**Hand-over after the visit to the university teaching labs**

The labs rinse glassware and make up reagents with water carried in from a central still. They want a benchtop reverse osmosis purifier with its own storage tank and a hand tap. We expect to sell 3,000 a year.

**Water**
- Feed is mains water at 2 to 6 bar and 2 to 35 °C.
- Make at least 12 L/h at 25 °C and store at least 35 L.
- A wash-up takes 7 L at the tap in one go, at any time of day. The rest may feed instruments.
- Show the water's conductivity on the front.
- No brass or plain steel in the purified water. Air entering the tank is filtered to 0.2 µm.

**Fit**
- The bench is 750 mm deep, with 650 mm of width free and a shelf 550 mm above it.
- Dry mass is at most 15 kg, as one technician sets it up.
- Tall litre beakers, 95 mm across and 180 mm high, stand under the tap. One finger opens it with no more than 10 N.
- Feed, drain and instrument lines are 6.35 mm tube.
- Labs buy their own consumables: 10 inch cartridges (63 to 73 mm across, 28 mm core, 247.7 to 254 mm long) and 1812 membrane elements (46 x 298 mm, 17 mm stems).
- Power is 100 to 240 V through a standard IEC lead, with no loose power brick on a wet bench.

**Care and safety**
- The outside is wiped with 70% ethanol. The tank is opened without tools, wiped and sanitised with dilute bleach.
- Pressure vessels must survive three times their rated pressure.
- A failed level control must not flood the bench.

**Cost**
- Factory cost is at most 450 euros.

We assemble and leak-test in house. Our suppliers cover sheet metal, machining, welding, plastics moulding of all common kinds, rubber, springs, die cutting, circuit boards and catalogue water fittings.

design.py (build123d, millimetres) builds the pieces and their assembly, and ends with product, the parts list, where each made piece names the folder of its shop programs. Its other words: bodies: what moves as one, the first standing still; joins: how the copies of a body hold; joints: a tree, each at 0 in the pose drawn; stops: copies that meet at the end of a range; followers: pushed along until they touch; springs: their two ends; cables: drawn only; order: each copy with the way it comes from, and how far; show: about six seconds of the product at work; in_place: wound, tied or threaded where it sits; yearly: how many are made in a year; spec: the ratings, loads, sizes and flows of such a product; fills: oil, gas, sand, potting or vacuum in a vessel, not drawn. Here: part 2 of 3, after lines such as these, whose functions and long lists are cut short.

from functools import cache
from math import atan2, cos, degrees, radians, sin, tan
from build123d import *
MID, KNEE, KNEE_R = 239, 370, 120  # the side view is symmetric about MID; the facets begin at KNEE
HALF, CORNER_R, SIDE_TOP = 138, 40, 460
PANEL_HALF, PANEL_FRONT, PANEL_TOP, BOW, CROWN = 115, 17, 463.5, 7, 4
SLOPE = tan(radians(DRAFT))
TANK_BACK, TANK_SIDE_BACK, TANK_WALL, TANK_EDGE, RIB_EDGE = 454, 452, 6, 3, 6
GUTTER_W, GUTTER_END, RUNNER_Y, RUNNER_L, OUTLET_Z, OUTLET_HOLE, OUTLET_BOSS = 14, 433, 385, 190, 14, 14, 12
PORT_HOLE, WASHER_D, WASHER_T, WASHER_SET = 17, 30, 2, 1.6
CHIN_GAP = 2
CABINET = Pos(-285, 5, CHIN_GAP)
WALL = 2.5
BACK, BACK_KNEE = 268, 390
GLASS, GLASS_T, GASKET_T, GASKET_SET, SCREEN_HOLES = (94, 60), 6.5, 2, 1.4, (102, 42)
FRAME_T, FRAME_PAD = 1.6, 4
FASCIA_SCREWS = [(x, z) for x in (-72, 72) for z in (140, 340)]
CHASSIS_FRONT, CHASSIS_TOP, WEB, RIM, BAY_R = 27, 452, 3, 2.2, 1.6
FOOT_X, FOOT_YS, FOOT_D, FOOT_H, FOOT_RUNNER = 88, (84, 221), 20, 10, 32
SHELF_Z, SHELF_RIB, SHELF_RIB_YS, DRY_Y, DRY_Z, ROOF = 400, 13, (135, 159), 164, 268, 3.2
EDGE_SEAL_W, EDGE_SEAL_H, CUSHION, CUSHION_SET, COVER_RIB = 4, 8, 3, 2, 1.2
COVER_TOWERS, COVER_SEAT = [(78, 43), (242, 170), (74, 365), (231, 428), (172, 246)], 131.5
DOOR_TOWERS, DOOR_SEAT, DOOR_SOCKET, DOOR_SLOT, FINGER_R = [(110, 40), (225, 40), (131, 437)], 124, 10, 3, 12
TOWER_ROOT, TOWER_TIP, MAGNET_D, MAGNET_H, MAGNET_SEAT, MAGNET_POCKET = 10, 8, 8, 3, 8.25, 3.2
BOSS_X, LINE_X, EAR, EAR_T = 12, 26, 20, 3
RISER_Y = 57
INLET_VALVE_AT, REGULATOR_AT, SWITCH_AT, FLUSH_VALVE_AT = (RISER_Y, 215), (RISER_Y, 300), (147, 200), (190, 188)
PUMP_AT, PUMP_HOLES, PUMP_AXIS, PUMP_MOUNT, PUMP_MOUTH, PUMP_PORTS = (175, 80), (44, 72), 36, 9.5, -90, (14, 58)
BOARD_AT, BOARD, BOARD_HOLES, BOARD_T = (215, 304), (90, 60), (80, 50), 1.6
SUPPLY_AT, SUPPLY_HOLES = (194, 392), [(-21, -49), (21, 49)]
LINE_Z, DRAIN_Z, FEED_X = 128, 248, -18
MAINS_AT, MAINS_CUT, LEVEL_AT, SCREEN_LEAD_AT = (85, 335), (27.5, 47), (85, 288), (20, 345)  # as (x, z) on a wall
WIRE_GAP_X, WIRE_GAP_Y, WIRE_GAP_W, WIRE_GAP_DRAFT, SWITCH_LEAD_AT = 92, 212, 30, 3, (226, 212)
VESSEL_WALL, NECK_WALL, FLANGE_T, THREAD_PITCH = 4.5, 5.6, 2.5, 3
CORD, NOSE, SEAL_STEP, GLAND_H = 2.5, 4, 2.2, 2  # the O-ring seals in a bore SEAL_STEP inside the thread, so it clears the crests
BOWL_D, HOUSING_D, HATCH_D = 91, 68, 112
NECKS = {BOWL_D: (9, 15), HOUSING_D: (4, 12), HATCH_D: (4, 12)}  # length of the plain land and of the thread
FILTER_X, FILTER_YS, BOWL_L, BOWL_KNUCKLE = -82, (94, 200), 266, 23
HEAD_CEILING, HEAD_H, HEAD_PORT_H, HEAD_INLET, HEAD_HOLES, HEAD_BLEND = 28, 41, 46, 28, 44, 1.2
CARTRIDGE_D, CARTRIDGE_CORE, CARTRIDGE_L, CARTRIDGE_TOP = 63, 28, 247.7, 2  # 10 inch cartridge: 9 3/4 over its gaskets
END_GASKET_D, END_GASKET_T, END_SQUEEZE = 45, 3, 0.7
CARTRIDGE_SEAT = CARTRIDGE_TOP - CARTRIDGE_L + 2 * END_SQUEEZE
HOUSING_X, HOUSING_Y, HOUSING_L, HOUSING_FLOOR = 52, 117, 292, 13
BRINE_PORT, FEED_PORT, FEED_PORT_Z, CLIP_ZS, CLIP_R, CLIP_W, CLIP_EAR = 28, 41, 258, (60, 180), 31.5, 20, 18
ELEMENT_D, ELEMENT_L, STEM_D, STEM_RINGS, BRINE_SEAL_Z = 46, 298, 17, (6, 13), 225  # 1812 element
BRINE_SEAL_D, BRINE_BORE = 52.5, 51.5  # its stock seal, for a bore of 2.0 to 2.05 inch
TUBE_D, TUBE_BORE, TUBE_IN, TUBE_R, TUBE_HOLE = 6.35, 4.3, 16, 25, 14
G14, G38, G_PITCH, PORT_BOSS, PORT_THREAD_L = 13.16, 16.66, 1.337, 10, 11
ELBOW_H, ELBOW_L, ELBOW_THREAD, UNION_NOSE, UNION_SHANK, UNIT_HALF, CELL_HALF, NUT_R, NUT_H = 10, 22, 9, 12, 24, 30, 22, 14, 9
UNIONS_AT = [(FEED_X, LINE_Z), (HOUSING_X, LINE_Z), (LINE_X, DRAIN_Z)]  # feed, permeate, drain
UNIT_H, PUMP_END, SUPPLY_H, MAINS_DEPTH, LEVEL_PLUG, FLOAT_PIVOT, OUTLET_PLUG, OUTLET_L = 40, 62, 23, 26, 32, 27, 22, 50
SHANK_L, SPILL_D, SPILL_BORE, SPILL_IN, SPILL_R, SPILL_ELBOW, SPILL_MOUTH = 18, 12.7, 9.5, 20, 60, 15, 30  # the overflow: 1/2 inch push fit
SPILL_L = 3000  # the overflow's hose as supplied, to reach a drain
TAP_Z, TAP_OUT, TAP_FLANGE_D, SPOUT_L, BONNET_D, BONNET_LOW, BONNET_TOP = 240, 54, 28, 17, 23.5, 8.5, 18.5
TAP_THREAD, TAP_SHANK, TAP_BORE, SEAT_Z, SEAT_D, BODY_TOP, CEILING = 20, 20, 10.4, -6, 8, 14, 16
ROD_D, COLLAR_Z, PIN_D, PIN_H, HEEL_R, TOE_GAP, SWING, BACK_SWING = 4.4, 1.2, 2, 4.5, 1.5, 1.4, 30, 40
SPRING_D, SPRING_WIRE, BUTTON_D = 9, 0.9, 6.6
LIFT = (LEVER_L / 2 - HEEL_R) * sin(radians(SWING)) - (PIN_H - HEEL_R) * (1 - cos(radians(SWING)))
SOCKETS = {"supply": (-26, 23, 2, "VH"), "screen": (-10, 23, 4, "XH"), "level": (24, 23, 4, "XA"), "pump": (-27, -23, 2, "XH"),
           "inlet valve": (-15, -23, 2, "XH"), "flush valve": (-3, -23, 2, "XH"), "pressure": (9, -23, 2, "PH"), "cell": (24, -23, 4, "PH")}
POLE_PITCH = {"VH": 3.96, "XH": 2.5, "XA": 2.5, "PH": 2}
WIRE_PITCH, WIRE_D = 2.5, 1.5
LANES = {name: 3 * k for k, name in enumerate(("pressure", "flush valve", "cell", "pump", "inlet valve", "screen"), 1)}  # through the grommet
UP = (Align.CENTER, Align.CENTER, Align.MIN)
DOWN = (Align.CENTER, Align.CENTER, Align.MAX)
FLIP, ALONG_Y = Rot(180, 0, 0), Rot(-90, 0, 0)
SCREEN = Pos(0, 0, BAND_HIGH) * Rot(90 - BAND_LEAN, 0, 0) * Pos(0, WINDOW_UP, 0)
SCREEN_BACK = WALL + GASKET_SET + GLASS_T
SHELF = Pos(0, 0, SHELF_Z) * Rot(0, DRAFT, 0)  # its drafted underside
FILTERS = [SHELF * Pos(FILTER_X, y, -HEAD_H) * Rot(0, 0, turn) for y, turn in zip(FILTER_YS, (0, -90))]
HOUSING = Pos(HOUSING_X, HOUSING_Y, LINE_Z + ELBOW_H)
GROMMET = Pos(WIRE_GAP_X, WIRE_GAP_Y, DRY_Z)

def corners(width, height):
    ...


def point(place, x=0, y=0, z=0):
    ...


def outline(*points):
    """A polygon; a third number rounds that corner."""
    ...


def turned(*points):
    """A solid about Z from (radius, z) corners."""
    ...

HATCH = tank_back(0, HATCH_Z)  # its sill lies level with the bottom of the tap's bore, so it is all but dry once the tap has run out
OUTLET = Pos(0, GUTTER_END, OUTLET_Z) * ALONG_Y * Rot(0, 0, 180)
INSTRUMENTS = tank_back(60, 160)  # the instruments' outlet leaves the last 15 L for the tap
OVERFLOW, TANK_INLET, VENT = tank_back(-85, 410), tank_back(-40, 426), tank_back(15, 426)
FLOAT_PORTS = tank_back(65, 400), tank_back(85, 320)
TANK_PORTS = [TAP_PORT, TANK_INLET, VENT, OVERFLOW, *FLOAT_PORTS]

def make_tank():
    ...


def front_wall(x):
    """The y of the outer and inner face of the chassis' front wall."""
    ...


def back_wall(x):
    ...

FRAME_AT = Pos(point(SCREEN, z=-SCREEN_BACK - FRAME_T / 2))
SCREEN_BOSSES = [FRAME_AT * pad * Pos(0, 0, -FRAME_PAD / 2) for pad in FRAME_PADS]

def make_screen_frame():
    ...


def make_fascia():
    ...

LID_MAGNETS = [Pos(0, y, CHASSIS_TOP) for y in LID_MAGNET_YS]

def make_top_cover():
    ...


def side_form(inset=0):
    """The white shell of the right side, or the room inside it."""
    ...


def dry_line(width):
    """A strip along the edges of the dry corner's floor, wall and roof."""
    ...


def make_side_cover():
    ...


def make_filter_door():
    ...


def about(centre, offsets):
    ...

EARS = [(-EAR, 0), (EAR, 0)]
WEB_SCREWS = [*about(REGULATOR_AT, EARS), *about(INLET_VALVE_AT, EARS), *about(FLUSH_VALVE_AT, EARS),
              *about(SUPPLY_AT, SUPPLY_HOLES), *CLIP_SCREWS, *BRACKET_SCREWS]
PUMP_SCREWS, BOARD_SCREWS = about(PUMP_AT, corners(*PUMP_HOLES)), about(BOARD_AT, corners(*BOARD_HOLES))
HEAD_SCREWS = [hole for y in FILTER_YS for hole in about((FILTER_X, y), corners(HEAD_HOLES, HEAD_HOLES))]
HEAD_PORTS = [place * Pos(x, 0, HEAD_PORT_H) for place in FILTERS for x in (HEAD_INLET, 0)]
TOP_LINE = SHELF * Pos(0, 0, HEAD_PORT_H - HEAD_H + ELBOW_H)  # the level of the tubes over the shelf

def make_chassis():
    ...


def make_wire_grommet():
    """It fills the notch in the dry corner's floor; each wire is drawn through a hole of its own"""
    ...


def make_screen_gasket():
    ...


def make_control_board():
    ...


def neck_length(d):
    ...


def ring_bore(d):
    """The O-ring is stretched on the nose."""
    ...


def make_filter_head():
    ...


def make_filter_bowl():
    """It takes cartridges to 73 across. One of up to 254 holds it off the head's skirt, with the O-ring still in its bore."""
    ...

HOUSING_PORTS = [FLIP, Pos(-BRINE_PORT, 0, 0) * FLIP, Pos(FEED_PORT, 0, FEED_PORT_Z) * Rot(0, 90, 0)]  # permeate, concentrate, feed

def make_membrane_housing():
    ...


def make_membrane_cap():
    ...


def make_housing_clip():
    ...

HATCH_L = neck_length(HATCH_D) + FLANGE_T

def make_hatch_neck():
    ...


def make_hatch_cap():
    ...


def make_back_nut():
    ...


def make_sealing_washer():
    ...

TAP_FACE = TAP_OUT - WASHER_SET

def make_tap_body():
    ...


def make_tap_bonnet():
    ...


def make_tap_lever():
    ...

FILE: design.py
def make_tap_stem():
    r, pin = ROD_D / 2, BONNET_TOP + PIN_H
    with BuildPart() as stem:
        add(turned((0, SEAT_Z + 2), (BUTTON_D / 2, SEAT_Z + 2, 0.5), (BUTTON_D / 2, SEAT_Z + 4), (r, SEAT_Z + 4), (r, COLLAR_Z - 1.5),
                   (SPRING_D / 2, COLLAR_Z - 1.5), (SPRING_D / 2, COLLAR_Z), (r, COLLAR_Z), (r, pin + 3, 1), (0, pin + 3)))
        with Locations((0, 0, pin)):
            Cylinder(PIN_D / 2 + 0.1, 2 * ROD_D, rotation=(0, 90, 0), mode=Mode.SUBTRACT)
    return stem.part


def make_seat_cup():
    """A silicone bell: its foot buttons onto the stem and shuts the seat, its rim seals under the bonnet."""
    r, button, sole, top = ROD_D / 2 - 0.1, BUTTON_D / 2 - 0.1, SEAT_Z - 0.3, CEILING + 0.25
    return turned((0, sole), (5.2, sole, 0.5), (5.6, COLLAR_Z), (6.6, BODY_TOP - 0.25), (9.6, BODY_TOP - 0.25), (9.6, top),
                  (5.9, top), (4.8, COLLAR_Z - 1.5), (r, COLLAR_Z - 1.5), (r, SEAT_Z + 4), (button, SEAT_Z + 4),
                  (button, SEAT_Z + 2), (0, SEAT_Z + 2))


def make_tap_spring():
    with BuildPart() as spring:
        Cylinder(SPRING_D / 2, CEILING - COLLAR_Z, align=UP)
        Hole(SPRING_D / 2 - SPRING_WIRE)
    return spring.part


# ---------------------------------------------------------------- bought parts

def make_screw(d, length):
    return turned((0, -length), (0.1 * d, -length), (d / 2, 0.8 * d - length), (d / 2, 0), (0.95 * d, 0),
                  (0.95 * d, 0.83 * d, 0.35 * d), (0, 0.83 * d))


def make_o_ring(bore, cord):
    with BuildPart() as ring:
        Torus((bore + cord) / 2, cord / 2)
    return ring.part


def make_round(d, length, bore=0):
    return turned((bore / 2, 0), (d / 2, 0), (d / 2, length), (bore / 2, length))


def make_foot():
    return turned((0, 0), (FOOT_D / 2, 0), (FOOT_D / 2 - 1.6, -FOOT_H), (0, -FOOT_H))


def make_edge_seal():
    start = PANEL_HALF + CUSHION_SET - CUSHION
    with BuildPart() as seal:
        for x, width, mode in ((start, EDGE_SEAL_W, Mode.ADD), (start + CUSHION, COVER_RIB - 0.2, Mode.SUBTRACT)):
            with BuildSketch(Plane.YZ.offset(x)):
                add(dry_line(width))
            extrude(amount=EDGE_SEAL_H, mode=mode)
        add(side_form(WALL), mode=Mode.INTERSECT)
    return seal.part


def socket(depth):
    """The hollow of a 1/4 inch push-fit port, from its mouth at z = 0."""
    return turned((0, 0), (TUBE_D / 2, 0), (TUBE_D / 2, -TUBE_IN), (TUBE_BORE / 2, -TUBE_IN), (TUBE_BORE / 2, -depth), (0, -depth))


def collet_end(length):
    return turned((0, 0), (5.5, 0), (5.5, -2), (7.5, -2, 1), (7.5, -length), (0, -length))


def make_elbow():
    with BuildPart() as elbow:
        add(turned((0, -ELBOW_THREAD), (G14 / 2, -ELBOW_THREAD), (G14 / 2, 0), (8, 0), (8, ELBOW_H + 8, 3), (0, ELBOW_H + 8)))
        with Locations(Pos(ELBOW_L, 0, ELBOW_H) * Rot(0, 90, 0)):
            add(collet_end(ELBOW_L))
            add(socket(ELBOW_L), mode=Mode.SUBTRACT)
        with Locations((0, 0, -ELBOW_THREAD)):
            Cylinder(3, ELBOW_THREAD + ELBOW_H + 3, align=UP, mode=Mode.SUBTRACT)
    return elbow.part


def bulkhead(length):
    """A G3/8 shank under a hexagon."""
    with BuildPart() as body:
        Cylinder(G38 / 2, length, align=DOWN)
        with BuildSketch():
            RegularPolygon(12, 6, major_radius=False, rotation=30)
        extrude(amount=4)
    return body.part


def make_union():
    with BuildPart() as union:
        add(bulkhead(UNION_SHANK))
        add(Pos(0, 0, UNION_NOSE) * collet_end(UNION_NOSE))
        with Locations(Pos(0, 0, UNION_NOSE), Pos(0, 0, -UNION_SHANK) * FLIP):
            add(socket(UNION_SHANK), mode=Mode.SUBTRACT)
    return union.part


def make_inline(head, half=UNIT_HALF, foot=True):
    """A valve or sensor with push-fit ports along z and its head toward +x."""
    with BuildPart() as unit:
        add(head, rotation=(0, 90, 0))
        if foot:
            with BuildSketch(Plane.YZ.offset(BOSS_X - LINE_X)):
                RectangleRounded(2 * EAR + 10, 20, 4)
                with Locations(*EARS):
                    Circle(2, mode=Mode.SUBTRACT)
            extrude(amount=EAR_T)
            Box(24, 22, 18)
        with Locations(Pos(0, 0, half), Pos(0, 0, -half) * FLIP):
            add(collet_end(half))
            add(socket(half), mode=Mode.SUBTRACT)
    return unit.part


def solenoid():
    with BuildPart() as coil:
        Cylinder(13, 14, align=UP)
        with BuildSketch(Plane.XY.offset(14)):
            RectangleRounded(32, 28, 3)
        extrude(amount=UNIT_H - 14)
    return coil.part


def spring_dome(height):
    return turned((0, 0), (14, 0), (14, height / 2), (8, height / 2 + 5), (8, height, 2), (0, height))


def make_pump():
    with BuildPart() as pump:
        add(Pos(PUMP_AXIS, 0, 0) * ALONG_Y * turned((0, PUMP_MOUTH + 8), (37, PUMP_MOUTH + 8, 6), (37, -45), (31, -35),
                                                    (31, PUMP_END, 5), (0, PUMP_END)))
        with BuildSketch(Plane.YZ.offset(4)):
            RectangleRounded(PUMP_HOLES[0] + 16, PUMP_HOLES[1] + 14, 6)
        extrude(amount=3)
        with Locations(Plane.YZ), Locations(*corners(*PUMP_HOLES)):
            Cylinder(6, PUMP_MOUNT, align=UP)
            Cylinder(2.25, PUMP_MOUNT, align=UP, mode=Mode.SUBTRACT)
        with Locations(*[Pos(x, PUMP_MOUTH, 0) * Rot(90, 0, 0) for x in PUMP_PORTS]):
            add(collet_end(10))
            add(socket(25), mode=Mode.SUBTRACT)
        with Locations((PUMP_AXIS, PUMP_MOUTH + 25, 0)):
            Cylinder(27, 6, rotation=(90, 0, 0), mode=Mode.SUBTRACT)
    return pump.part


def make_cartridge():
    """Measured from the face of its lower gasket; each gasket sits half deep in an end cap."""
    end = [(CARTRIDGE_CORE / 2, END_GASKET_T), (END_GASKET_D / 2 - 0.5, END_GASKET_T), (END_GASKET_D / 2 - 0.5, END_GASKET_T / 2),
           (CARTRIDGE_D / 2, END_GASKET_T / 2)]
    return turned(*end, *[(r, CARTRIDGE_L - z) for r, z in reversed(end)])


def make_element():
    r = STEM_D / 2
    grooves = [corner for z in STEM_RINGS for corner in ((r, z - 1.4), (r - 1.5, z - 1.4), (r - 1.5, z + 1.4), (r, z + 1.4))]
    return turned((5, 0), (r, 0), *grooves, (r, 24), (ELEMENT_D / 2, 24), (ELEMENT_D / 2, ELEMENT_L - 18), (r, ELEMENT_L - 18),
                  (r, ELEMENT_L), (0, ELEMENT_L), (0, ELEMENT_L - 20), (5, ELEMENT_L - 20))


def make_brine_seal():
    r, lip = ELEMENT_D / 2 - 0.6, BRINE_SEAL_D / 2
    return turned((r, -8), (r + 2.2, -8), (lip, -1), (lip, 1), (lip - 1.5, 1), (r + 2, -3), (r + 2, 1), (r, 1))


def make_touchscreen():
    with BuildPart() as screen:
        Box(*GLASS, GLASS_T, align=UP)
        Box(60, 36, 5, align=DOWN)
    return screen.part


def make_supply():
    with BuildPart() as supply:
        Box(52, 109, EAR_T, align=UP)
        Box(52, 86, SUPPLY_H + 10, align=UP)
        Box(30, 109, SUPPLY_H, align=UP)
        with Locations(*SUPPLY_HOLES):
            Hole(2)
    return supply.part


def make_mains_inlet():
    outer, inner = back_wall(MAINS_AT[0] - MAINS_CUT[0] / 2 - 2)
    with BuildPart() as inlet:
        Box(MAINS_CUT[0] + 4, MAINS_CUT[1] + 4, 2, align=UP)
        Box(MAINS_CUT[0] - 0.3, MAINS_CUT[1] - 0.3, MAINS_DEPTH, align=DOWN)
        with BuildSketch(Plane.YZ):
            barb = [(MAINS_CUT[1] / 2 + 0.6, inner - outer), (MAINS_CUT[1] / 2 - 0.5, -10)]
            add(outline(*barb, *[(-y, z) for y, z in reversed(barb)]))
        extrude(amount=5, both=True)
        with Locations((0, -12, 2)):
            Box(24, 16, 17, align=DOWN, mode=Mode.SUBTRACT)
            with Locations((-7, -2, -17), (7, -2, -17), (0, 2, -17)):
                Box(2, 4, 13, align=UP)
        with Locations((0, 15, 2)):
            Box(17, 10, 3, align=UP)
    return inlet.part


def make_level_socket():
    return turned((0, -12), (6, -12), (6, 0), (8, 0), (8, 16), (5, LEVEL_PLUG), (0, LEVEL_PLUG))


def make_socket_nut():
    with BuildPart() as nut:
        with BuildSketch():
            RegularPolygon(8.5, 6, major_radius=False)
        extrude(amount=5)
        Hole(6)
    return nut.part


def make_float_stem():
    """Fitted from outside, float first, so that it seals on the moulded face."""
    with BuildPart() as stem:
        add(bulkhead(SHANK_L))
        Cylinder(5, UNION_NOSE, align=UP)
        Cylinder(7, FLOAT_PIVOT + 4, align=DOWN)
        with Locations((0, 0, -FLOAT_PIVOT)):
            Box(5.4, 20, 14, mode=Mode.SUBTRACT)
            Cylinder(1.5, 8, rotation=(0, 90, 0))
    return stem.part


def make_float():
    with BuildPart() as body:
        add(turned((0, 10), (7, 10, 2), (7, 52, 3), (0, 52)))
        with Locations((0, 0, -4)):
            Box(5, 8, 15, align=UP)
        Cylinder(1.6, 8, rotation=(0, 90, 0), mode=Mode.SUBTRACT)
    return body.part


def make_plug_in(d, length):
    """A capsule on a 1/4 inch stem, which pushes into a union."""
    return turned((TUBE_BORE / 2, -TUBE_IN), (TUBE_D / 2, -TUBE_IN), (TUBE_D / 2, 3), (d / 2, 5), (d / 2, 5 + length),
                  (4, 7 + length), (4, 13 + length), (TUBE_BORE / 2, 13 + length))


SPILL_STOP = Pos(0, SPILL_IN - SPILL_MOUTH, SPILL_ELBOW) * Rot(90, 0, 0)  # in the overflow's elbow


def spill_port(back):
    """A 1/2 inch push-fit port, from its tube stop at z = 0."""
    return turned((0, -back), (10, -back, 3), (10, SPILL_IN, 1), (SPILL_D / 2, SPILL_IN), (SPILL_D / 2, 0), (0, 0))


def make_overflow_elbow():
    with BuildPart() as elbow:
        add(bulkhead(SHANK_L))
        Cylinder(8, SPILL_ELBOW, align=UP)
        with Locations(SPILL_STOP):
            add(spill_port(SPILL_IN))
            Cylinder(SPILL_BORE / 2, SPILL_MOUTH - SPILL_IN, align=DOWN, mode=Mode.SUBTRACT)
        with Locations((0, 0, -SHANK_L)):
            Cylinder(5.5, SHANK_L + SPILL_ELBOW + 5, align=UP, mode=Mode.SUBTRACT)
    return elbow.part


def make_overflow_valve():
    with BuildPart() as valve:
        add(spill_port(25))
        Hole(SPILL_BORE / 2)
    return valve.part


def valve_ball(play):
    """The plug on its stem; its shoulder keeps it in the body."""
    return ALONG_Y * turned((0, -6), (5.5 - play, -6), (5.5 - play, 5 - play), (3.5 - play, 5 - play), (3.5 - play, 14), (0, 14))


def make_outlet_boss():
    r, floor = OUTLET_HOLE / 2 - 0.05, OUTLET_BOSS - PORT_THREAD_L
    return turned((5.5, -TANK_WALL), (r, -TANK_WALL), (r, 0), (12, 0), (12, 3), (11, 3), (11, OUTLET_BOSS),
                  (G14 / 2, OUTLET_BOSS), (G14 / 2, floor), (5.5, floor))


def make_outlet_valve():
    with BuildPart() as valve:
        add(turned((0, -ELBOW_THREAD), (G14 / 2, -ELBOW_THREAD), (G14 / 2, 0), (10, 0), (10, OUTLET_PLUG + 10), (0, OUTLET_PLUG + 10)))
        with Locations((0, 0, OUTLET_L)):
            add(collet_end(20))
            add(socket(OUTLET_L + ELBOW_THREAD), mode=Mode.SUBTRACT)
        with Locations((0, 0, OUTLET_PLUG)):
            add(valve_ball(0), mode=Mode.SUBTRACT)
    return valve.part


def make_outlet_lever():
    with BuildPart() as lever:
        add(valve_ball(0.05))
        with Locations((0, 17, 9)):
            Box(6, 10, 34)
        Cylinder(TUBE_BORE / 2, 12, mode=Mode.SUBTRACT)
    return lever.part


def tube_size(name):
    return (SPILL_D, SPILL_BORE, SPILL_R) if name == "Overflow tube" else (TUBE_D, TUBE_BORE, TUBE_R)


def tube_path(name):
    way = TUBES[name][1]
    with BuildLine() as path:
        FilletPolyline(*way, radius=tube_size(name)[2]) if len(way) > 2 else Line(*way)
    return path.wire()


def make_tube(name):
    start, onward = map(Vector, TUBES[name][1][:2])
    d, bore, _ = tube_size(name)
    with BuildPart() as tube:
        with BuildSketch(Plane(start, z_dir=onward - start)):
            Circle(d / 2)
            Circle(bore / 2, mode=Mode.SUBTRACT)
        sweep(path=tube_path(name))
    return tube.part


# ---------------------------------------------------------------- places

def on_web(at, x=BOSS_X):
    return Pos(x, *at) * Plane.YZ.location


def on_back(x, z, radius, inside=False):
    """A place on the drafted back wall for a flange or nut of that radius, with its z away from the wall."""
    return Pos(x, back_wall(abs(x) - radius)[inside], z) * Rot(90 if inside else -90, 0, 180)


def swivel(port, toward):
    """An elbow in that port, turned to face a point."""
    there = point(port.inverse(), *toward)
    return port * Rot(0, 0, degrees(atan2(there.Y, there.X)))


def in_elbow(k):
    return point(ELBOWS[k], ELBOW_L - TUBE_IN, 0, ELBOW_H)


def in_unit(place, end, half=UNIT_HALF):
    return point(place, z=end * (half - TUBE_IN))


TAP = Pos(0, -TAP_OUT, TAP_Z)
CARTRIDGES = [place * Pos(0, 0, CARTRIDGE_SEAT - END_SQUEEZE) for place in FILTERS]
ELEMENT = HOUSING * Pos(0, 0, HOUSING_FLOOR)
HOUSING_RIM, HATCH_RIM, GLAND = HOUSING * Pos(0, 0, HOUSING_L), HATCH * Pos(0, 0, HATCH_L), Pos(0, 0, CORD / 2 - NOSE)
SWITCH = Pos(-LINE_X, *SWITCH_AT) * Rot(0, 0, 180)
REGULATOR, INLET_VALVE, FLUSH_VALVE = (Pos(LINE_X, *at) for at in (REGULATOR_AT, INLET_VALVE_AT, FLUSH_VALVE_AT))
PUMP, MAINS, LEVEL = Pos(BOSS_X, *PUMP_AT), on_back(*MAINS_AT, MAINS_CUT[0] / 2 + 2), on_back(*LEVEL_AT, 8)
UNIONS = FEED, PERMEATE, DRAIN = [on_back(*at, 12) for at in UNIONS_AT]
INSIDE = Pos(0, 0, -TANK_WALL) * FLIP  # from a port of the tank to the inner face of its wall
ON_WASHER = Pos(0, 0, WASHER_SET)
FLOATS = [port * ON_WASHER * FLIP * Pos(0, 0, FLOAT_PIVOT) for port in FLOAT_PORTS]
OUTLET_VALVE, INSTRUMENT_VALVE = (port * Pos(0, 0, OUTLET_BOSS) for port in (OUTLET, INSTRUMENTS))
OUTLET_LEVER, INSTRUMENT_LEVER = (valve * Pos(0, 0, OUTLET_PLUG) for valve in (OUTLET_VALVE, INSTRUMENT_VALVE))
# The overflow's duckbill sits at the foot of its tube, where the standing water opens it. The run to the drain is drawn short
SPILL_START, SPILL_END = OVERFLOW * ON_WASHER * SPILL_STOP, Pos(OVERFLOW.position.X, TANK_BACK + 110, 10) * Rot(90, 0, 0)
SPILL_BEND = point(SPILL_START, z=40)

OVER_REGULATOR, OVER_SWITCH = (Plane(TOP_LINE).intersect(Axis(unit)) for unit in (REGULATOR, SWITCH))
UNDER_FLUSH, UNDER_FEED = (LINE_X, FLUSH_VALVE_AT[0], LINE_Z), point(HOUSING, FEED_PORT + ELBOW_H, 0, FEED_PORT_Z - 60)
LOOP = [point(port, z=ELBOW_H) - Plane(SHELF).x_dir * (ELBOW_L + TUBE_R + 1) for port in HEAD_PORTS[1:3]]
ELBOWS = [swivel(port, toward) for port, toward in (
    (HEAD_PORTS[0], OVER_REGULATOR), (HEAD_PORTS[1], LOOP[0]), (HEAD_PORTS[2], LOOP[1]),
    (HEAD_PORTS[3], OVER_SWITCH), (HOUSING * HOUSING_PORTS[2], UNDER_FEED), (HOUSING * HOUSING_PORTS[1], UNDER_FLUSH),
    (HOUSING * HOUSING_PORTS[0], PERMEATE.position))]
INNER, OUTER = TUBE_IN - UNION_SHANK, UNION_NOSE - TUBE_IN  # the tube stops of a union
CELL = Pos((in_elbow(6) + point(PERMEATE, z=INNER)) / 2) * ALONG_Y
PUMP_IN, PUMP_OUT = (point(PUMP, x, PUMP_MOUTH + TUBE_IN) for x in PUMP_PORTS)

# Each tube, in the order of the flow: what it leaves, its corners, what it enters.
# The inlet valve comes first: once it shuts, the filters lose their pressure through pump and restrictor.
TUBES = {
    "Feed tube": ("Union-1", [point(FEED, z=INNER), (FEED_X, RISER_Y, LINE_Z), (LINE_X, RISER_Y, LINE_Z + 24),
                              in_unit(INLET_VALVE, -1)], "Inlet valve-1"),
    "Short tube": ("Inlet valve-1", [in_unit(INLET_VALVE, 1), in_unit(REGULATOR, -1)], "Regulator-1"),
    "Sediment tube": ("Regulator-1", [in_unit(REGULATOR, 1), OVER_REGULATOR, in_elbow(0)], "Elbow-1"),
    "Carbon tube": ("Elbow-2", [in_elbow(1), *LOOP, in_elbow(2)], "Elbow-3"),
    "Filtrate tube": ("Elbow-4", [in_elbow(3), OVER_SWITCH, in_unit(SWITCH, 1)], "Pressure switch-1"),
    "Suction tube": ("Pressure switch-1", [in_unit(SWITCH, -1), (-LINE_X, SWITCH_AT[0], PUMP_IN.Z), (-LINE_X, RISER_Y, PUMP_IN.Z),
                                           (LINE_X, RISER_Y, PUMP_IN.Z), PUMP_IN], "Pump-1"),
    "Pressure tube": ("Pump-1", [PUMP_OUT, (PUMP_OUT.X, RISER_Y, PUMP_OUT.Z), (PUMP_OUT.X, RISER_Y, LINE_Z),
                                 UNDER_FEED, in_elbow(4)], "Elbow-5"),
    "Concentrate tube": ("Elbow-6", [in_elbow(5), UNDER_FLUSH, in_unit(FLUSH_VALVE, -1)], "Flush valve-1"),
    "Drain tube": ("Flush valve-1", [in_unit(FLUSH_VALVE, 1), (LINE_X, FLUSH_VALVE_AT[0], DRAIN_Z), point(DRAIN, z=INNER)], "Union-3"),
    "Permeate tube": ("Check valve-1", [in_elbow(6), in_unit(CELL, -1, CELL_HALF)], "Conductivity sensor-1"),
    "Product tube": ("Conductivity sensor-1", [in_unit(CELL, 1, CELL_HALF), point(PERMEATE, z=INNER)], "Union-2"),
    "Link tube": ("Union-2", [point(CABINET * PERMEATE, z=OUTER), point(CABINET * PERMEATE, z=240),
                              point(TANK_INLET, z=70), point(TANK_INLET * ON_WASHER, z=OUTER)], "Union-4"),
    "Overflow tube": ("Overflow elbow-1", [SPILL_START.position, SPILL_BEND, (SPILL_BEND.X, SPILL_BEND.Y, SPILL_END.position.Z),
                                           SPILL_END.position], "Overflow valve-1"),
}


# ---------------------------------------------------------------- wiring

X, Y, Z = Vector(1, 0, 0), Vector(0, 1, 0), Vector(0, 0, 1)


def loom(colours, *way, d=WIRE_D, end_pitch=WIRE_PITCH):
    """Wires side by side through (point, heading) pairs in the cabinet."""
    spread = lambda k, heading: (X if abs(heading.Y) > 0.5 else Y) * (k - (len(colours) - 1) / 2)
    pitches = [WIRE_PITCH] * (len(way) - 1) + [end_pitch]
    return [{"d": d, "finish": f"{colour} plastic",
             "through": [["frame", point(CABINET, *(Vector(at) + spread(k, heading) * pitch)), heading] for (at, heading), pitch in zip(way, pitches)]}
            for k, colour in enumerate(colours)]


def to_board(name, *way):
    u, v, poles, series = SOCKETS[name]
    grommet = [(point(GROMMET, LANES[name], 0, z), Z) for z in (-5, 5)] if name in LANES else []
    return loom(("red", "black", "yellow", "white")[:poles], *way, *grommet, (point(on_web(BOARD_AT), u, v, BOARD_T), -X),
                end_pitch=POLE_PITCH[series])


def wiring():
    past_housing = lambda z: [((PANEL_HALF + 3, y, z), Y) for y in (90, DRY_Y + 15)]
    terminals = lambda end: point(on_web(SUPPLY_AT), 0, 49 * end, SUPPLY_H)
    lead_x, lead_z = SCREEN_LEAD_AT
    floats = [CABINET.inverse() * port * ON_WASHER for port in FLOAT_PORTS]
    return [
        *loom(("brown", "blue", "green"), (point(MAINS, z=-MAINS_DEPTH), -Y), (terminals(-1), -X), d=2.2),
        *to_board("supply", (terminals(1), X), ((70, SUPPLY_AT[0] - 16, SUPPLY_AT[1]), -Z)),
        *to_board("pump", (point(PUMP, PUMP_AXIS + 20, PUMP_END), Y), ((100, 250, LINE_Z), Z), ((104, 222, 170), Z)),
        *to_board("inlet valve", (point(INLET_VALVE, UNIT_H), X), *past_housing(INLET_VALVE_AT[1])),
        *to_board("flush valve", (point(FLUSH_VALVE, UNIT_H), X)),
        *to_board("cell", (point(CELL, UNIT_H), X)),
        *to_board("pressure", (point(SWITCH, 4, -14), Y), ((-14, 205, SWITCH_LEAD_AT[1]), Y), ((0, *SWITCH_LEAD_AT), X)),
        *to_board("screen", (point(SCREEN, lead_x, -12, -SCREEN_BACK - 5), -Z), ((lead_x, 14, lead_z + 25), -Z),
                  ((lead_x, CHASSIS_FRONT + 2, lead_z), Y), ((lead_x + 30, 44, lead_z), X), *past_housing(INLET_VALVE_AT[1] + 12)),
        *to_board("level", (point(LEVEL, z=-12), -Y)),
        *[wire for k, place in enumerate(floats) for wire in loom(
            ("black", "black"), (point(LEVEL, 0, 2 - 4 * k, LEVEL_PLUG), Y), ((110, TANK_BACK, LEVEL_AT[1] - 5 * k), Y),
            ((260, TANK_BACK + 80, 380 - 10 * k), X), (point(place, z=UNION_NOSE), -Plane(place).z_dir))],
    ]


if __name__ == "__main__":
    screw, heavy_screw, small_screw, pump_screw = make_screw(3.5, 13), make_screw(4.2, 13), make_screw(3, 10), make_screw(4.2, 19)
    head, bowl, clip, elbow, union = make_filter_head(), make_filter_bowl(), make_housing_clip(), make_elbow(), make_union()
    nut, washer, magnet, foot = make_back_nut(), make_sealing_washer(), make_round(MAGNET_D, MAGNET_H), make_foot()
    cartridge, end_gasket = make_cartridge(), make_round(END_GASKET_D, END_GASKET_T, CARTRIDGE_CORE)
    assembly = Compound(children=[
        CABINET * make_chassis(),  # Chassis-1
        CABINET * make_fascia(),  # Fascia-1
        CABINET * make_top_cover(),  # Top cover-1
        CABINET * make_side_cover(),  # Side cover-1
        CABINET * make_edge_seal(),  # Edge seal-1
        CABINET * GROMMET * make_wire_grommet(),  # Wire grommet-1
        CABINET * make_filter_door(),  # Filter door-1
        *[CABINET * Pos(x, y, FOOT_H - CHIN_GAP) * foot for x in (-FOOT_X, FOOT_X) for y in FOOT_YS],  # Foot
        *[CABINET * on_web(at, MAGNET_POCKET - MAGNET_H - DOOR_SEAT) * magnet for at in DOOR_TOWERS],  # Magnet
        *[CABINET * on_web(at, -MAGNET_POCKET - DOOR_SEAT) * magnet for at in DOOR_TOWERS],  # Magnet
        *[CABINET * place * Pos(0, 0, z) * magnet for z in (-MAGNET_POCKET, MAGNET_POCKET - MAGNET_H) for place in LID_MAGNETS],  # Magnet
        *[CABINET * on_web(at, COVER_SEAT + WALL) * screw for at in COVER_TOWERS],  # Cover screw
        *[CABINET * Pos(x, front_wall(x)[1], z) * ALONG_Y * screw for x, z in FASCIA_SCREWS],  # Fascia screw
        CABINET * SCREEN * Pos(0, 0, GLASS_T - SCREEN_BACK) * make_screen_gasket(),  # Screen gasket-1
        CABINET * SCREEN * Pos(0, 0, -SCREEN_BACK) * make_touchscreen(),  # Touchscreen-1
        CABINET * FRAME_AT * make_screen_frame(),  # Screen frame-1
        *[CABINET * place * Pos(0, 0, FRAME_PAD) * small_screw for place in SCREEN_BOSSES],  # Screen screw
        CABINET * on_web(BOARD_AT) * make_control_board(),  # Control board-1
        *[CABINET * on_web(at, BOSS_X + BOARD_T) * small_screw for at in BOARD_SCREWS],  # Board screw
        CABINET * on_web(SUPPLY_AT) * make_supply(),  # Power supply-1
        CABINET * MAINS * make_mains_inlet(),  # Mains inlet-1
        CABINET * LEVEL * make_level_socket(),  # Level socket-1
        CABINET * on_back(*LEVEL_AT, 10, True) * make_socket_nut(),  # Socket nut-1
        CABINET * PUMP * make_pump(),  # Pump-1
        *[CABINET * on_web(at, BOSS_X + PUMP_MOUNT) * pump_screw for at in PUMP_SCREWS],  # Pump screw
        CABINET * REGULATOR * make_inline(spring_dome(UNIT_H)),  # Regulator-1
        CABINET * SWITCH * make_inline(spring_dome(20)),  # Pressure switch-1
        CABINET * INLET_VALVE * make_inline(solenoid()),  # Inlet valve-1
        CABINET * FLUSH_VALVE * make_inline(solenoid()),  # Flush valve-1
        CABINET * CELL * make_inline(make_round(12, UNIT_H), CELL_HALF, foot=False),  # Conductivity sensor-1
        *[CABINET * on_web(at, BOSS_X + EAR_T) * screw for at in WEB_SCREWS],  # Web screw
        *[CABINET * on_web(at, -BOSS_X - EAR_T) * FLIP * screw for at in about(SWITCH_AT, EARS)],  # Web screw
        *[CABINET * place * head for place in FILTERS],  # Filter head
        *[CABINET * SHELF * Pos(x, y, RIM + 2 * (PANEL_HALF + x) * SLOPE) * heavy_screw for x, y in HEAD_SCREWS],  # Head screw
        *[CABINET * place * Pos(0, 0, -BOWL_L) * bowl for place in FILTERS],  # Filter bowl
        *[CABINET * place * GLAND * make_o_ring(ring_bore(BOWL_D), CORD) for place in FILTERS],  # Bowl O-ring
        CABINET * CARTRIDGES[0] * cartridge,  # Sediment cartridge-1
        CABINET * CARTRIDGES[1] * cartridge,  # Carbon cartridge-1
        *[CABINET * place * Pos(0, 0, z) * end_gasket for place in CARTRIDGES for z in (0, CARTRIDGE_L - END_GASKET_T)],  # Cartridge gasket
        *[CABINET * HOUSING * Pos(0, 0, z) * clip for z in CLIP_ZS],  # Housing clip
        CABINET * HOUSING * make_membrane_housing(),  # Membrane housing-1
        CABINET * HOUSING_RIM * GLAND * make_o_ring(ring_bore(HOUSING_D), CORD),  # Housing O-ring-1
        CABINET * HOUSING_RIM * make_membrane_cap(),  # Membrane cap-1
        CABINET * ELEMENT * make_element(),  # RO membrane-1
        *[CABINET * ELEMENT * Pos(0, 0, z) * make_o_ring(STEM_D - 3, 2) for z in STEM_RINGS],  # Stem O-ring
        CABINET * ELEMENT * Pos(0, 0, BRINE_SEAL_Z) * make_brine_seal(),  # Brine seal-1
        *[CABINET * place * elbow for place in ELBOWS[:-1]],  # Elbow
        CABINET * ELBOWS[-1] * elbow,  # Check valve-1
        *[CABINET * place * union for place in UNIONS],  # Union
        *[CABINET * on_back(*at, NUT_R, True) * nut for at in UNIONS_AT],  # Back nut
        CABINET * make_tube("Feed tube"),  # Feed tube-1
        CABINET * make_tube("Sediment tube"),  # Sediment tube-1
        CABINET * make_tube("Carbon tube"),  # Carbon tube-1
        CABINET * make_tube("Filtrate tube"),  # Filtrate tube-1
        CABINET * make_tube("Short tube"),  # Short tube-1
        CABINET * make_tube("Suction tube"),  # Suction tube-1
        CABINET * make_tube("Pressure tube"),  # Pressure tube-1
        CABINET * make_tube("Concentrate tube"),  # Concentrate tube-1
        CABINET * make_tube("Drain tube"),  # Drain tube-1
        CABINET * make_tube("Permeate tube"),  # Permeate tube-1
        CABINET * make_tube("Product tube"),  # Product tube-1
        Pos(0, 0, 0) * make_tube("Link tube"),  # Link tube-1
        Pos(0, 0, 0) * make_tank(),  # Tank-1
        HATCH * make_hatch_neck(),  # Hatch neck-1
        HATCH_RIM * GLAND * make_o_ring(ring_bore(HATCH_D), CORD),  # Hatch O-ring-1
        HATCH_RIM * make_hatch_cap(),  # Hatch cap-1
        *[port * Pos(0, 0, (WASHER_SET - WASHER_T) / 2) * washer for port in TANK_PORTS],  # Sealing washer
        *[port * INSIDE * nut for port in TANK_PORTS],  # Back nut
        *[port * ON_WASHER * union for port in (TANK_INLET, VENT)],  # Union
        VENT * ON_WASHER * Pos(0, 0, UNION_NOSE) * make_plug_in(38, 30),  # Vent filter-1
        OVERFLOW * ON_WASHER * make_overflow_elbow(),  # Overflow elbow-1
        Pos(0, 0, 0) * make_tube("Overflow tube"),  # Overflow tube-1
        SPILL_END * make_overflow_valve(),  # Overflow valve-1
        *[port * ON_WASHER * make_float_stem() for port in FLOAT_PORTS],  # Float switch
        *[place * make_float() for place in FLOATS],  # Float
        *[port * make_outlet_boss() for port in (OUTLET, INSTRUMENTS)],  # Outlet boss
        *[place * make_outlet_valve() for place in (OUTLET_VALVE, INSTRUMENT_VALVE)],  # Outlet valve
        *[place * Rot(0, -90, 0) * make_outlet_lever() for place in (OUTLET_LEVER, INSTRUMENT_LEVER)],  # Outlet lever
        TAP * make_tap_body(),  # Tap body-1
        TAP * make_seat_cup(),  # Seat cup-1
        TAP * make_tap_stem(),  # Tap stem-1
        TAP * Pos(0, 0, COLLAR_Z) * make_tap_spring(),  # Tap spring-1
        TAP * make_tap_bonnet(),  # Tap bonnet-1
        TAP * Pos(0, 0, BONNET_TOP) * make_tap_lever(),  # Tap lever-1
        TAP * Pos(-4, 0, BONNET_TOP + PIN_H) * Rot(0, 90, 0) * make_round(PIN_D, 8),  # Tap pin-1
    ])


# ---------------------------------------------------------------- product

def made(name, material, finish, **more):
    return {name: {"folder": name.lower().replace(" ", "_"), "material": material, "finish": finish, **more}}


def bought(what, material, finish, grams, **more):
    return {"bought": what, "material": material, "finish": finish, "grams": grams, **more}


def thread(male, d, pitch, start, end, place=Pos()):
    return {"male": male, "d": d, "pitch": pitch, "from": list(point(place, z=start)), "to": list(point(place, z=end))}


def copies(name, last, first=1):
    return [f"{name}-{k}" for k in range(first, last + 1)]


def put(names, way, travel):
    return {"put": [names] if isinstance(names, str) else names, "from": way, "travel": travel}


def from_bay(names, way, side, clear=25):
    return {"put": names, "path": [clear * way, HALF * side]}


def group(name, first, *steps):
    return {"group": name, "steps": [{"put": [first] if isinstance(first, str) else first}, *steps]}


def through_hatch(name, port, clear):
    """A piece that a hand brings to the inside of a port."""
    inward = Plane(port).z_dir * -clear
    across = HATCH.position - port.position - inward * 1.2
    return {"put": [name], "path": [inward, (0, MID - port.position.Y - inward.Y, 0), (across.X, 0, across.Z), (0, TANK_BACK, 0)]}


def joint(name, kind, at, axis, span, **more):
    return {"name": name, "type": kind, "on": "frame", "moves": name, "at": at, "axis": axis, "range": span, **more}


def act(name, moves, end, grip, at, hold, by, curve):
    return {"act": name, "joint": moves, "from": 0, "to": end, "grip": grip, "at": at, "hold": hold, "by": by, "curve": curve, "source": "worked"}


def turns(d):
    return 360 * NECKS[d][1] / THREAD_PITCH


def unscrew(name, moves, d, grip, at, hold, ring, peak):
    """The O-ring drags until it leaves its bore."""
    free = 360 * NECKS[d][0] / THREAD_PITCH
    return act(name, moves, turns(d), grip, at, hold, [[ring, grip], [ring, hold]],
               [[0, peak], [60, 0.6 * peak], [free - 90, 0.6 * peak], [free + 45, 60], [turns(d), 40]])


def neck_thread(male, d, rim=0):
    return thread(male, d, THREAD_PITCH, rim - NOSE - NECKS[d][0] + (not male), rim - neck_length(d))


def stretch(bar, start, end):
    return {"of": "water", "bar": bar, "in": point(CABINET * start), "out": point(CABINET * end), "bore": 3}


WITHIN, AROUND = Pos(0, 0, 200), Pos(CARTRIDGE_D / 2 + 2.5, 0, 200)  # in the core of a filter, and beside it
THREADS = {
    "Filter head": [neck_thread(False, BOWL_D),
                    *[thread(False, G14, G_PITCH, 0, -PORT_THREAD_L, Pos(x, 0, HEAD_PORT_H)) for x in (0, HEAD_INLET)]],
    "Filter bowl": [neck_thread(True, BOWL_D, BOWL_L)],
    "Membrane housing": [neck_thread(True, HOUSING_D, HOUSING_L),
                         *[thread(False, G14, G_PITCH, 0, -HOUSING_FLOOR, port) for port in HOUSING_PORTS]],
    "Membrane cap": [neck_thread(False, HOUSING_D)],
    "Hatch neck": [neck_thread(True, HATCH_D, HATCH_L)],
    "Hatch cap": [neck_thread(False, HATCH_D)],
    "Back nut": [thread(False, G38, G_PITCH, 0, NUT_H)],
    "Tap body": [thread(True, TAP_THREAD, 1.5, BODY_TOP, BONNET_LOW - 0.5), thread(True, G38, G_PITCH, TAP_FACE + TAP_SHANK, TAP_FACE, ALONG_Y)],
    "Tap bonnet": [thread(False, TAP_THREAD, 1.5, BONNET_LOW, CEILING)],
}
FILTER_UP = Plane(SHELF).z_dir
WHITE, TURQUOISE, BLACK, ACETAL = "#f1edee plastic", "#00a9c8 plastic", "black plastic", "acetal (POM)"
ELBOW_THREADS, SHANK_THREADS = [thread(True, G14, G_PITCH, 0, -ELBOW_THREAD)], [thread(True, G38, G_PITCH, 0, -SHANK_L)]
FLOAT_SWITCH, BALL_VALVE = "side-entry reed float switch, external fitting, PP, G3/8", "ball valve G1/4 to 1/4 inch push fit, with seal, PP, 200 N mm"
EPDM = {"material": "rubber EPDM"}

product = {
    "name": "Laboratory RO water purifier with storage tank",
    "yearly": 3000,
    "pieces": {
        **made("Chassis", "ABS V0", TURQUOISE),

        **made("Fascia", "ABS", WHITE),
        **made("Top cover", "ABS V0", TURQUOISE),
        **made("Side cover", "ABS V0", WHITE),
        **made("Filter door", "ABS", WHITE),
        **made("Screen frame", "ABS", BLACK),
        **made("Screen gasket", "foam", "black foam"),
        **made("Wire grommet", "rubber EPDM", "black rubber"),
        **made("Control board", "FR4", "green"),
        **made("Filter head", "PP-GF30", WHITE, threads=THREADS["Filter head"]),
        **made("Filter bowl", "PP", WHITE, threads=THREADS["Filter bowl"]),
        **made("Housing clip", ACETAL, WHITE),
        **made("Membrane housing", "PP-GF30", WHITE, threads=THREADS["Membrane housing"]),
        **made("Membrane cap", "PP-GF30", WHITE, threads=THREADS["Membrane cap"]),
        **made("Back nut", "PP", WHITE, threads=THREADS["Back nut"]),
        **made("Tank", "HDPE", TURQUOISE),
        **made("Hatch neck", "HDPE", TURQUOISE, threads=THREADS["Hatch neck"]),
        **made("Hatch cap", "PP", WHITE, threads=THREADS["Hatch cap"]),
        **made("Sealing washer", "silicone", "#e6ddd0 rubber"),
        **made("Tap body", "PP", WHITE, threads=THREADS["Tap body"]),
        **made("Seat cup", "silicone", "#e6ddd0 rubber"),
        **made("Tap stem", ACETAL, WHITE),
        **made("Tap spring", "stainless steel 304", "stainless steel"),
        **made("Tap bonnet", "PP", WHITE, threads=THREADS["Tap bonnet"]),
        **made("Tap lever", ACETAL, WHITE),
        "Tap pin": bought("knurled pin 2 x 8, hardened, knurl 2.25 at one end", "stainless steel 420", "stainless steel", 0.2),
        "Foot": {"bought": f"FOOT {FOOT_D}x{FOOT_H}"},
        "Magnet": {"bought": f"MAGNET {MAGNET_D}x{MAGNET_H}"},
        **{f"{name} screw": {"bought": f"TAPPING {size}", "material": "stainless steel 304"} for name, size in (
            ("Cover", "3.5x13"), ("Fascia", "3.5x13"), ("Web", "3.5x13"), ("Screen", "3x10"), ("Board", "3x10"),
            ("Pump", "4.2x19"), ("Head", "4.2x13"))},
        "Bowl O-ring": {"bought": f"ORING {ring_bore(BOWL_D)}x{CORD}", **EPDM},
        "Housing O-ring": {"bought": f"ORING {ring_bore(HOUSING_D)}x{CORD}", **EPDM},
        "Hatch O-ring": {"bought": f"ORING {ring_bore(HATCH_D)}x{CORD}", "material": "silicone"},
        "Stem O-ring": {"bought": "ORING 14x2", **EPDM},
        "Edge seal": bought("push-on edge seal 4 x 8, closed-cell EPDM sponge, cut to 370 and mitred", "foam", "black foam", 3),
        "Brine seal": bought("brine lip seal for a 1812 membrane in a 2 inch bore", "rubber EPDM", "black rubber", 4),
        "RO membrane": bought("spiral-wound RO membrane filter 1812, 100 gal/day, 46 x 298", "PP", "#3f7fc4 plastic", 260),
        "Sediment cartridge": bought("pleated filter cartridge 10 inch, 5 um, open at both ends", "PP", "white", 140),
        "Cartridge gasket": bought("flat end gasket 45 x 28 x 3 for a 10 inch cartridge", "rubber EPDM", "black rubber", 3),
        "Carbon cartridge": bought("carbon block filter cartridge 10 inch", "PP", "dark grey plastic", 330),
        "Touchscreen": bought("4 inch serial touch display module, LED backlight, 5 V 1.5 W", "glass", "#4c4852 plastic", 75),
        "Power supply": bought("encapsulated power supply, 90-240 V in, 24 V 60 W out, covered terminals", "PBT-GF30 V0", BLACK, 280),
        "Mains inlet": bought("snap-in IEC C14 inlet with switch and 2 A fuse, 250 V, insulated tabs", "PA6 V0", BLACK, 30),
        "Level socket": bought("4-pole panel socket M12 with its plug", "PA6", BLACK, 14, threads=[thread(True, 12, 1, 0, -12)]),
        "Socket nut": bought("nylon lock nut M12x1", "PA6", BLACK, 1, threads=[thread(False, 12, 1, 0, 5)]),
        "Pump": bought("diaphragm booster pump 24 V 30 W, 1.2 L/min at 6 bar, with relief valve and rubber mounts", "PP", BLACK, 1700),
        "Regulator": bought("pressure regulator 3 bar, 1/4 inch push fit", ACETAL, "grey plastic", 45),
        "Pressure switch": bought("low-pressure switch 0.5 bar, 1/4 inch push fit", ACETAL, "grey plastic", 35),
        "Inlet valve": bought("solenoid valve 24 V 5 W, normally shut, 8 bar, with strainer, 1/4 inch push fit", ACETAL, "dark grey plastic", 110),
        "Flush valve": bought("solenoid flush valve 24 V 5 W with 0.8 L/min drain restrictor, 1/4 inch push fit", ACETAL, "dark grey plastic", 110),
        "Conductivity sensor": bought("conductivity sensor with thermistor in a 1/4 inch push-fit tee", "PP", "grey plastic", 20),
        "Elbow": bought("swivel elbow G1/4 to 1/4 inch push fit, with seal", ACETAL, "light grey plastic", 8, threads=ELBOW_THREADS),
        "Check valve": bought("check valve elbow G1/4 to 1/4 inch push fit, with seal", ACETAL, "blue plastic", 9, threads=ELBOW_THREADS),
        "Union": bought("bulkhead union G3/8, 1/4 inch push fit", "PP", "light grey plastic", 9, threads=SHANK_THREADS),
        "Vent filter": bought("pleated vent filter capsule 0.2 um, 150 cm2, 1/4 inch stem", "PP", WHITE, 22),
        "Overflow elbow": bought("bulkhead elbow G3/8 to 1/2 inch push fit", "PP", "light grey plastic", 14, threads=SHANK_THREADS),
        "Overflow valve": bought("overflow duckbill check valve, opens at 5 mbar, 1/2 inch push fit", "PP", WHITE, 10),
        "Outlet boss": bought("spin-weld tank boss G1/4", "HDPE", WHITE, 4,
                              threads=[thread(False, G14, G_PITCH, OUTLET_BOSS, OUTLET_BOSS - PORT_THREAD_L)]),
        "Float switch": bought(FLOAT_SWITCH, "PP", WHITE, 12, threads=SHANK_THREADS),
        "Float": bought(FLOAT_SWITCH, "PP", WHITE, 6),
        "Outlet valve": bought(BALL_VALVE, "PP", WHITE, 18, threads=ELBOW_THREADS),
        "Outlet lever": bought(BALL_VALVE, "PP", "blue plastic", 4),
        **{name: bought(f"polyethylene hose {d} x {bore}, cut to {length:.0f}", "LDPE", "#7fb2e0 plastic", round(length * (d**2 - bore**2) / 1380, 1), flexible=True)
           for name in TUBES for length, (d, bore, _) in [(SPILL_L if name == "Overflow tube" else tube_path(name).length, tube_size(name))]},
    },
    "bodies": {
        "frame": [],
        "stem": ["Tap stem-1", "Seat cup-1"],
        "tap": ["Tap lever-1", "Tap pin-1"],
        "door": ["Filter door-1", *copies("Magnet", 6, 4)],
        "top cover": ["Top cover-1", *copies("Magnet", 10, 9)],
        "sediment bowl": ["Filter bowl-1", "Bowl O-ring-1", "Sediment cartridge-1", *copies("Cartridge gasket", 2)],
        "carbon bowl": ["Filter bowl-2", "Bowl O-ring-2", "Carbon cartridge-1", *copies("Cartridge gasket", 4, 3)],
        "membrane cap": ["Membrane cap-1"],
        "membrane": ["RO membrane-1", "Brine seal-1", *copies("Stem O-ring", 2)],
        "hatch": ["Hatch cap-1"],
        "outlet": ["Outlet lever-1"],
        "instrument outlet": ["Outlet lever-2"],
        "stop float": ["Float-1"],
        "start float": ["Float-2"],
    },
    "joins": [
        # The feet and both faces of the screen gasket are self-adhesive
        *[[name, "Chassis-1", "glue"] for name in copies("Foot", 4) + copies("Magnet", 3) + copies("Magnet", 8, 7)],
        *[[name, "Filter door-1", "glue"] for name in copies("Magnet", 6, 4)],
        *[[name, "Top cover-1", "glue"] for name in copies("Magnet", 10, 9)],
        ["Mains inlet-1", "Chassis-1", "snap"], ["Wire grommet-1", "Chassis-1", "press"], ["Edge seal-1", "Side cover-1", "press"],
        *[["Membrane housing-1", name, "snap"] for name in copies("Housing clip", 2)],
        # A cartridge rests in the loose bowl; screwed home, it is squeezed between the two posts
        ["Cartridge gasket-1", "Filter bowl-1", "rests"], ["Cartridge gasket-3", "Filter bowl-2", "rests"],
        *[[f"Cartridge gasket-{k}", f"{kind} cartridge-1", "press"] for k, kind in enumerate(("Sediment", "Sediment", "Carbon", "Carbon"), 1)],
        ["Screen gasket-1", "Fascia-1", "glue"], ["Touchscreen-1", "Screen gasket-1", "glue"],
        # These seals are stretched on
        ["Brine seal-1", "RO membrane-1", "press"], ["Bowl O-ring-1", "Filter bowl-1", "press"], ["Bowl O-ring-2", "Filter bowl-2", "press"],
        ["Housing O-ring-1", "Membrane housing-1", "press"], ["Hatch O-ring-1", "Hatch neck-1", "press"],
        *[[name, "Tank-1", "weld"] for name in ("Hatch neck-1", *copies("Outlet boss", 2))],  # spin-welded under their flanges
        ["Tap pin-1", "Tap lever-1", "press"],  # the knurl that bites into one cheek is drawn plain
        # Stems and tubes are held by toothed collets and sealed by O-rings inside the push fittings
        ["Vent filter-1", "Union-5", "press"],
        *[[f"{name}-1", collet, "press"] for name, (start, _, end) in TUBES.items() for collet in (start, end)],
    ],
    "joints": [
        joint("stem", "slide", TAP.position, Z, [0, LIFT]),
        joint("tap", "hinge", point(TAP, z=BONNET_TOP + PIN_H), -X, [-BACK_SWING, SWING], on="stem"),
        joint("outlet", "hinge", OUTLET_LEVER.position, Plane(OUTLET).y_dir, [0, 90], holds_by=["Outlet valve-1", "Outlet lever-1"]),
        joint("instrument outlet", "hinge", INSTRUMENT_LEVER.position, Plane(INSTRUMENTS).y_dir, [0, 90],
              holds_by=["Outlet valve-2", "Outlet lever-2"]),
        # Door and top cover stick by their magnets and are taken right off
        joint("door", "slide", point(CABINET, -DOOR_SEAT, *DOOR_TOWERS[0]), -X, [0, 40], loose=True),
        joint("top cover", "slide", point(CABINET, 0, BACK / 2, CHASSIS_TOP), Z, [0, HOUSING_L], loose=True),
        *[joint(name, "screw", place.position, Plane(place).z_dir, [0, turns(d)], pitch=THREAD_PITCH, comes_out=True, after=after)
          for name, d, place, after in (
            ("sediment bowl", BOWL_D, CABINET * FILTERS[0] * FLIP, {"door": 40}), ("carbon bowl", BOWL_D, CABINET * FILTERS[1] * FLIP, {"door": 40}),
            ("membrane cap", HOUSING_D, CABINET * HOUSING_RIM, {"top cover": HOUSING_L}), ("hatch", HATCH_D, HATCH_RIM, {"outlet": 90}))],  # drained first
        # Seated, the membrane is held by its seals and the cap; the hand holds it only once they are clear
        joint("membrane", "slide", point(CABINET * ELEMENT), Z, [0, HOUSING_L], comes_out=True,
              after={"top cover": HOUSING_L, "membrane cap": turns(HOUSING_D)}, holds_by="hand"),
        *[joint(name, "hinge", place.position, -X, [0, 20], holds_by="load") for name, place in zip(("stop float", "start float"), FLOATS)],
    ],
    "stops": [{"joint": "stem", "at": LIFT, "between": ["Tap stem-1", "Tap bonnet-1"]}],
    "followers": [{"joint": "stem", "between": ["Tap lever-1", "Tap bonnet-1"], "toward": -1}],
    "springs": [{"copy": "Tap spring-1", "from": ["frame", point(TAP, z=CEILING)], "to": ["stem", point(TAP, z=COLLAR_Z)]},
                {"copy": "Seat cup-1", "from": ["frame", point(TAP, z=CEILING)], "to": ["stem", point(TAP, z=SEAT_Z)]}],  # a bell that folds
    "cables": wiring(),  # laid before the side cover goes on; their plugs and the mains lead are left out
    "fills": [{"in": "Tank-1", "of": "water", "litres": 40}],
    "order": [
        {"put": ["Chassis-1"]},
        put(copies("Foot", 4), -Z, 20), put(copies("Magnet", 3), -X, 20), put(copies("Magnet", 8, 7), Z, 20),
        group("front", "Fascia-1", *[put(name, -Plane(SCREEN).z_dir, 60) for name in ("Screen gasket-1", "Touchscreen-1")],
              put("Screen frame-1", Y, 60), put(copies("Screen screw", 4), Y, 60)),
        put("@front", -Y, 80), from_bay(copies("Fascia screw", 2), Y, -X), from_bay(copies("Fascia screw", 4, 3), Y, X),
        put(["Union-1", "Union-3"], Y, 50), from_bay(["Back nut-1"], -Y, -X), from_bay(["Back nut-3"], -Y, X),
        put("Pressure switch-1", -X, 140),
        group("inlet train", "Inlet valve-1", put("Short tube-1", Z, 20), put("Regulator-1", Z, 20)), put("@inlet train", X, 140),
        put(["Pump-1", "Flush valve-1", "Power supply-1", "Control board-1", "Wire grommet-1", *copies("Housing clip", 2)], X, 140),
        put([*copies("Web screw", 12), *copies("Pump screw", 4), *copies("Board screw", 4)], X, 140), put(copies("Web screw", 16, 15), -X, 140),
        put(["Mains inlet-1", "Level socket-1"], Y, 50), from_bay(["Socket nut-1"], -Y, X),
        from_bay(copies("Filter head", 2), -FILTER_UP, -X),
        put(copies("Head screw", 8), FILTER_UP, 30), put(copies("Elbow", 4), FILTER_UP, 70), put("Carbon tube-1", -Plane(SHELF).x_dir, 50),
        *[step for k, kind in enumerate(("Sediment", "Carbon"), 1) for step in (
            group(f"cartridge {k}", f"{kind} cartridge-1", put(f"Cartridge gasket-{2 * k - 1}", -FILTER_UP, 10), put(f"Cartridge gasket-{2 * k}", FILTER_UP, 10)),
            group(f"{kind.lower()} filter", f"Filter bowl-{k}", put(f"Bowl O-ring-{k}", FILTER_UP, 30), put(f"@cartridge {k}", FILTER_UP, 270)))],
        from_bay(["@sediment filter"], -FILTER_UP, -X, 35), from_bay(["@carbon filter"], -FILTER_UP, -X, 35),
        group("housing", "Membrane housing-1", put("Check valve-1", -Z, 20), put("Elbow-6", -Z, 20), put("Elbow-5", X, 20),
              put("Housing O-ring-1", Z, 30)),
        put("@housing", X, 140), put(copies("Web screw", 14, 13), X, 140),
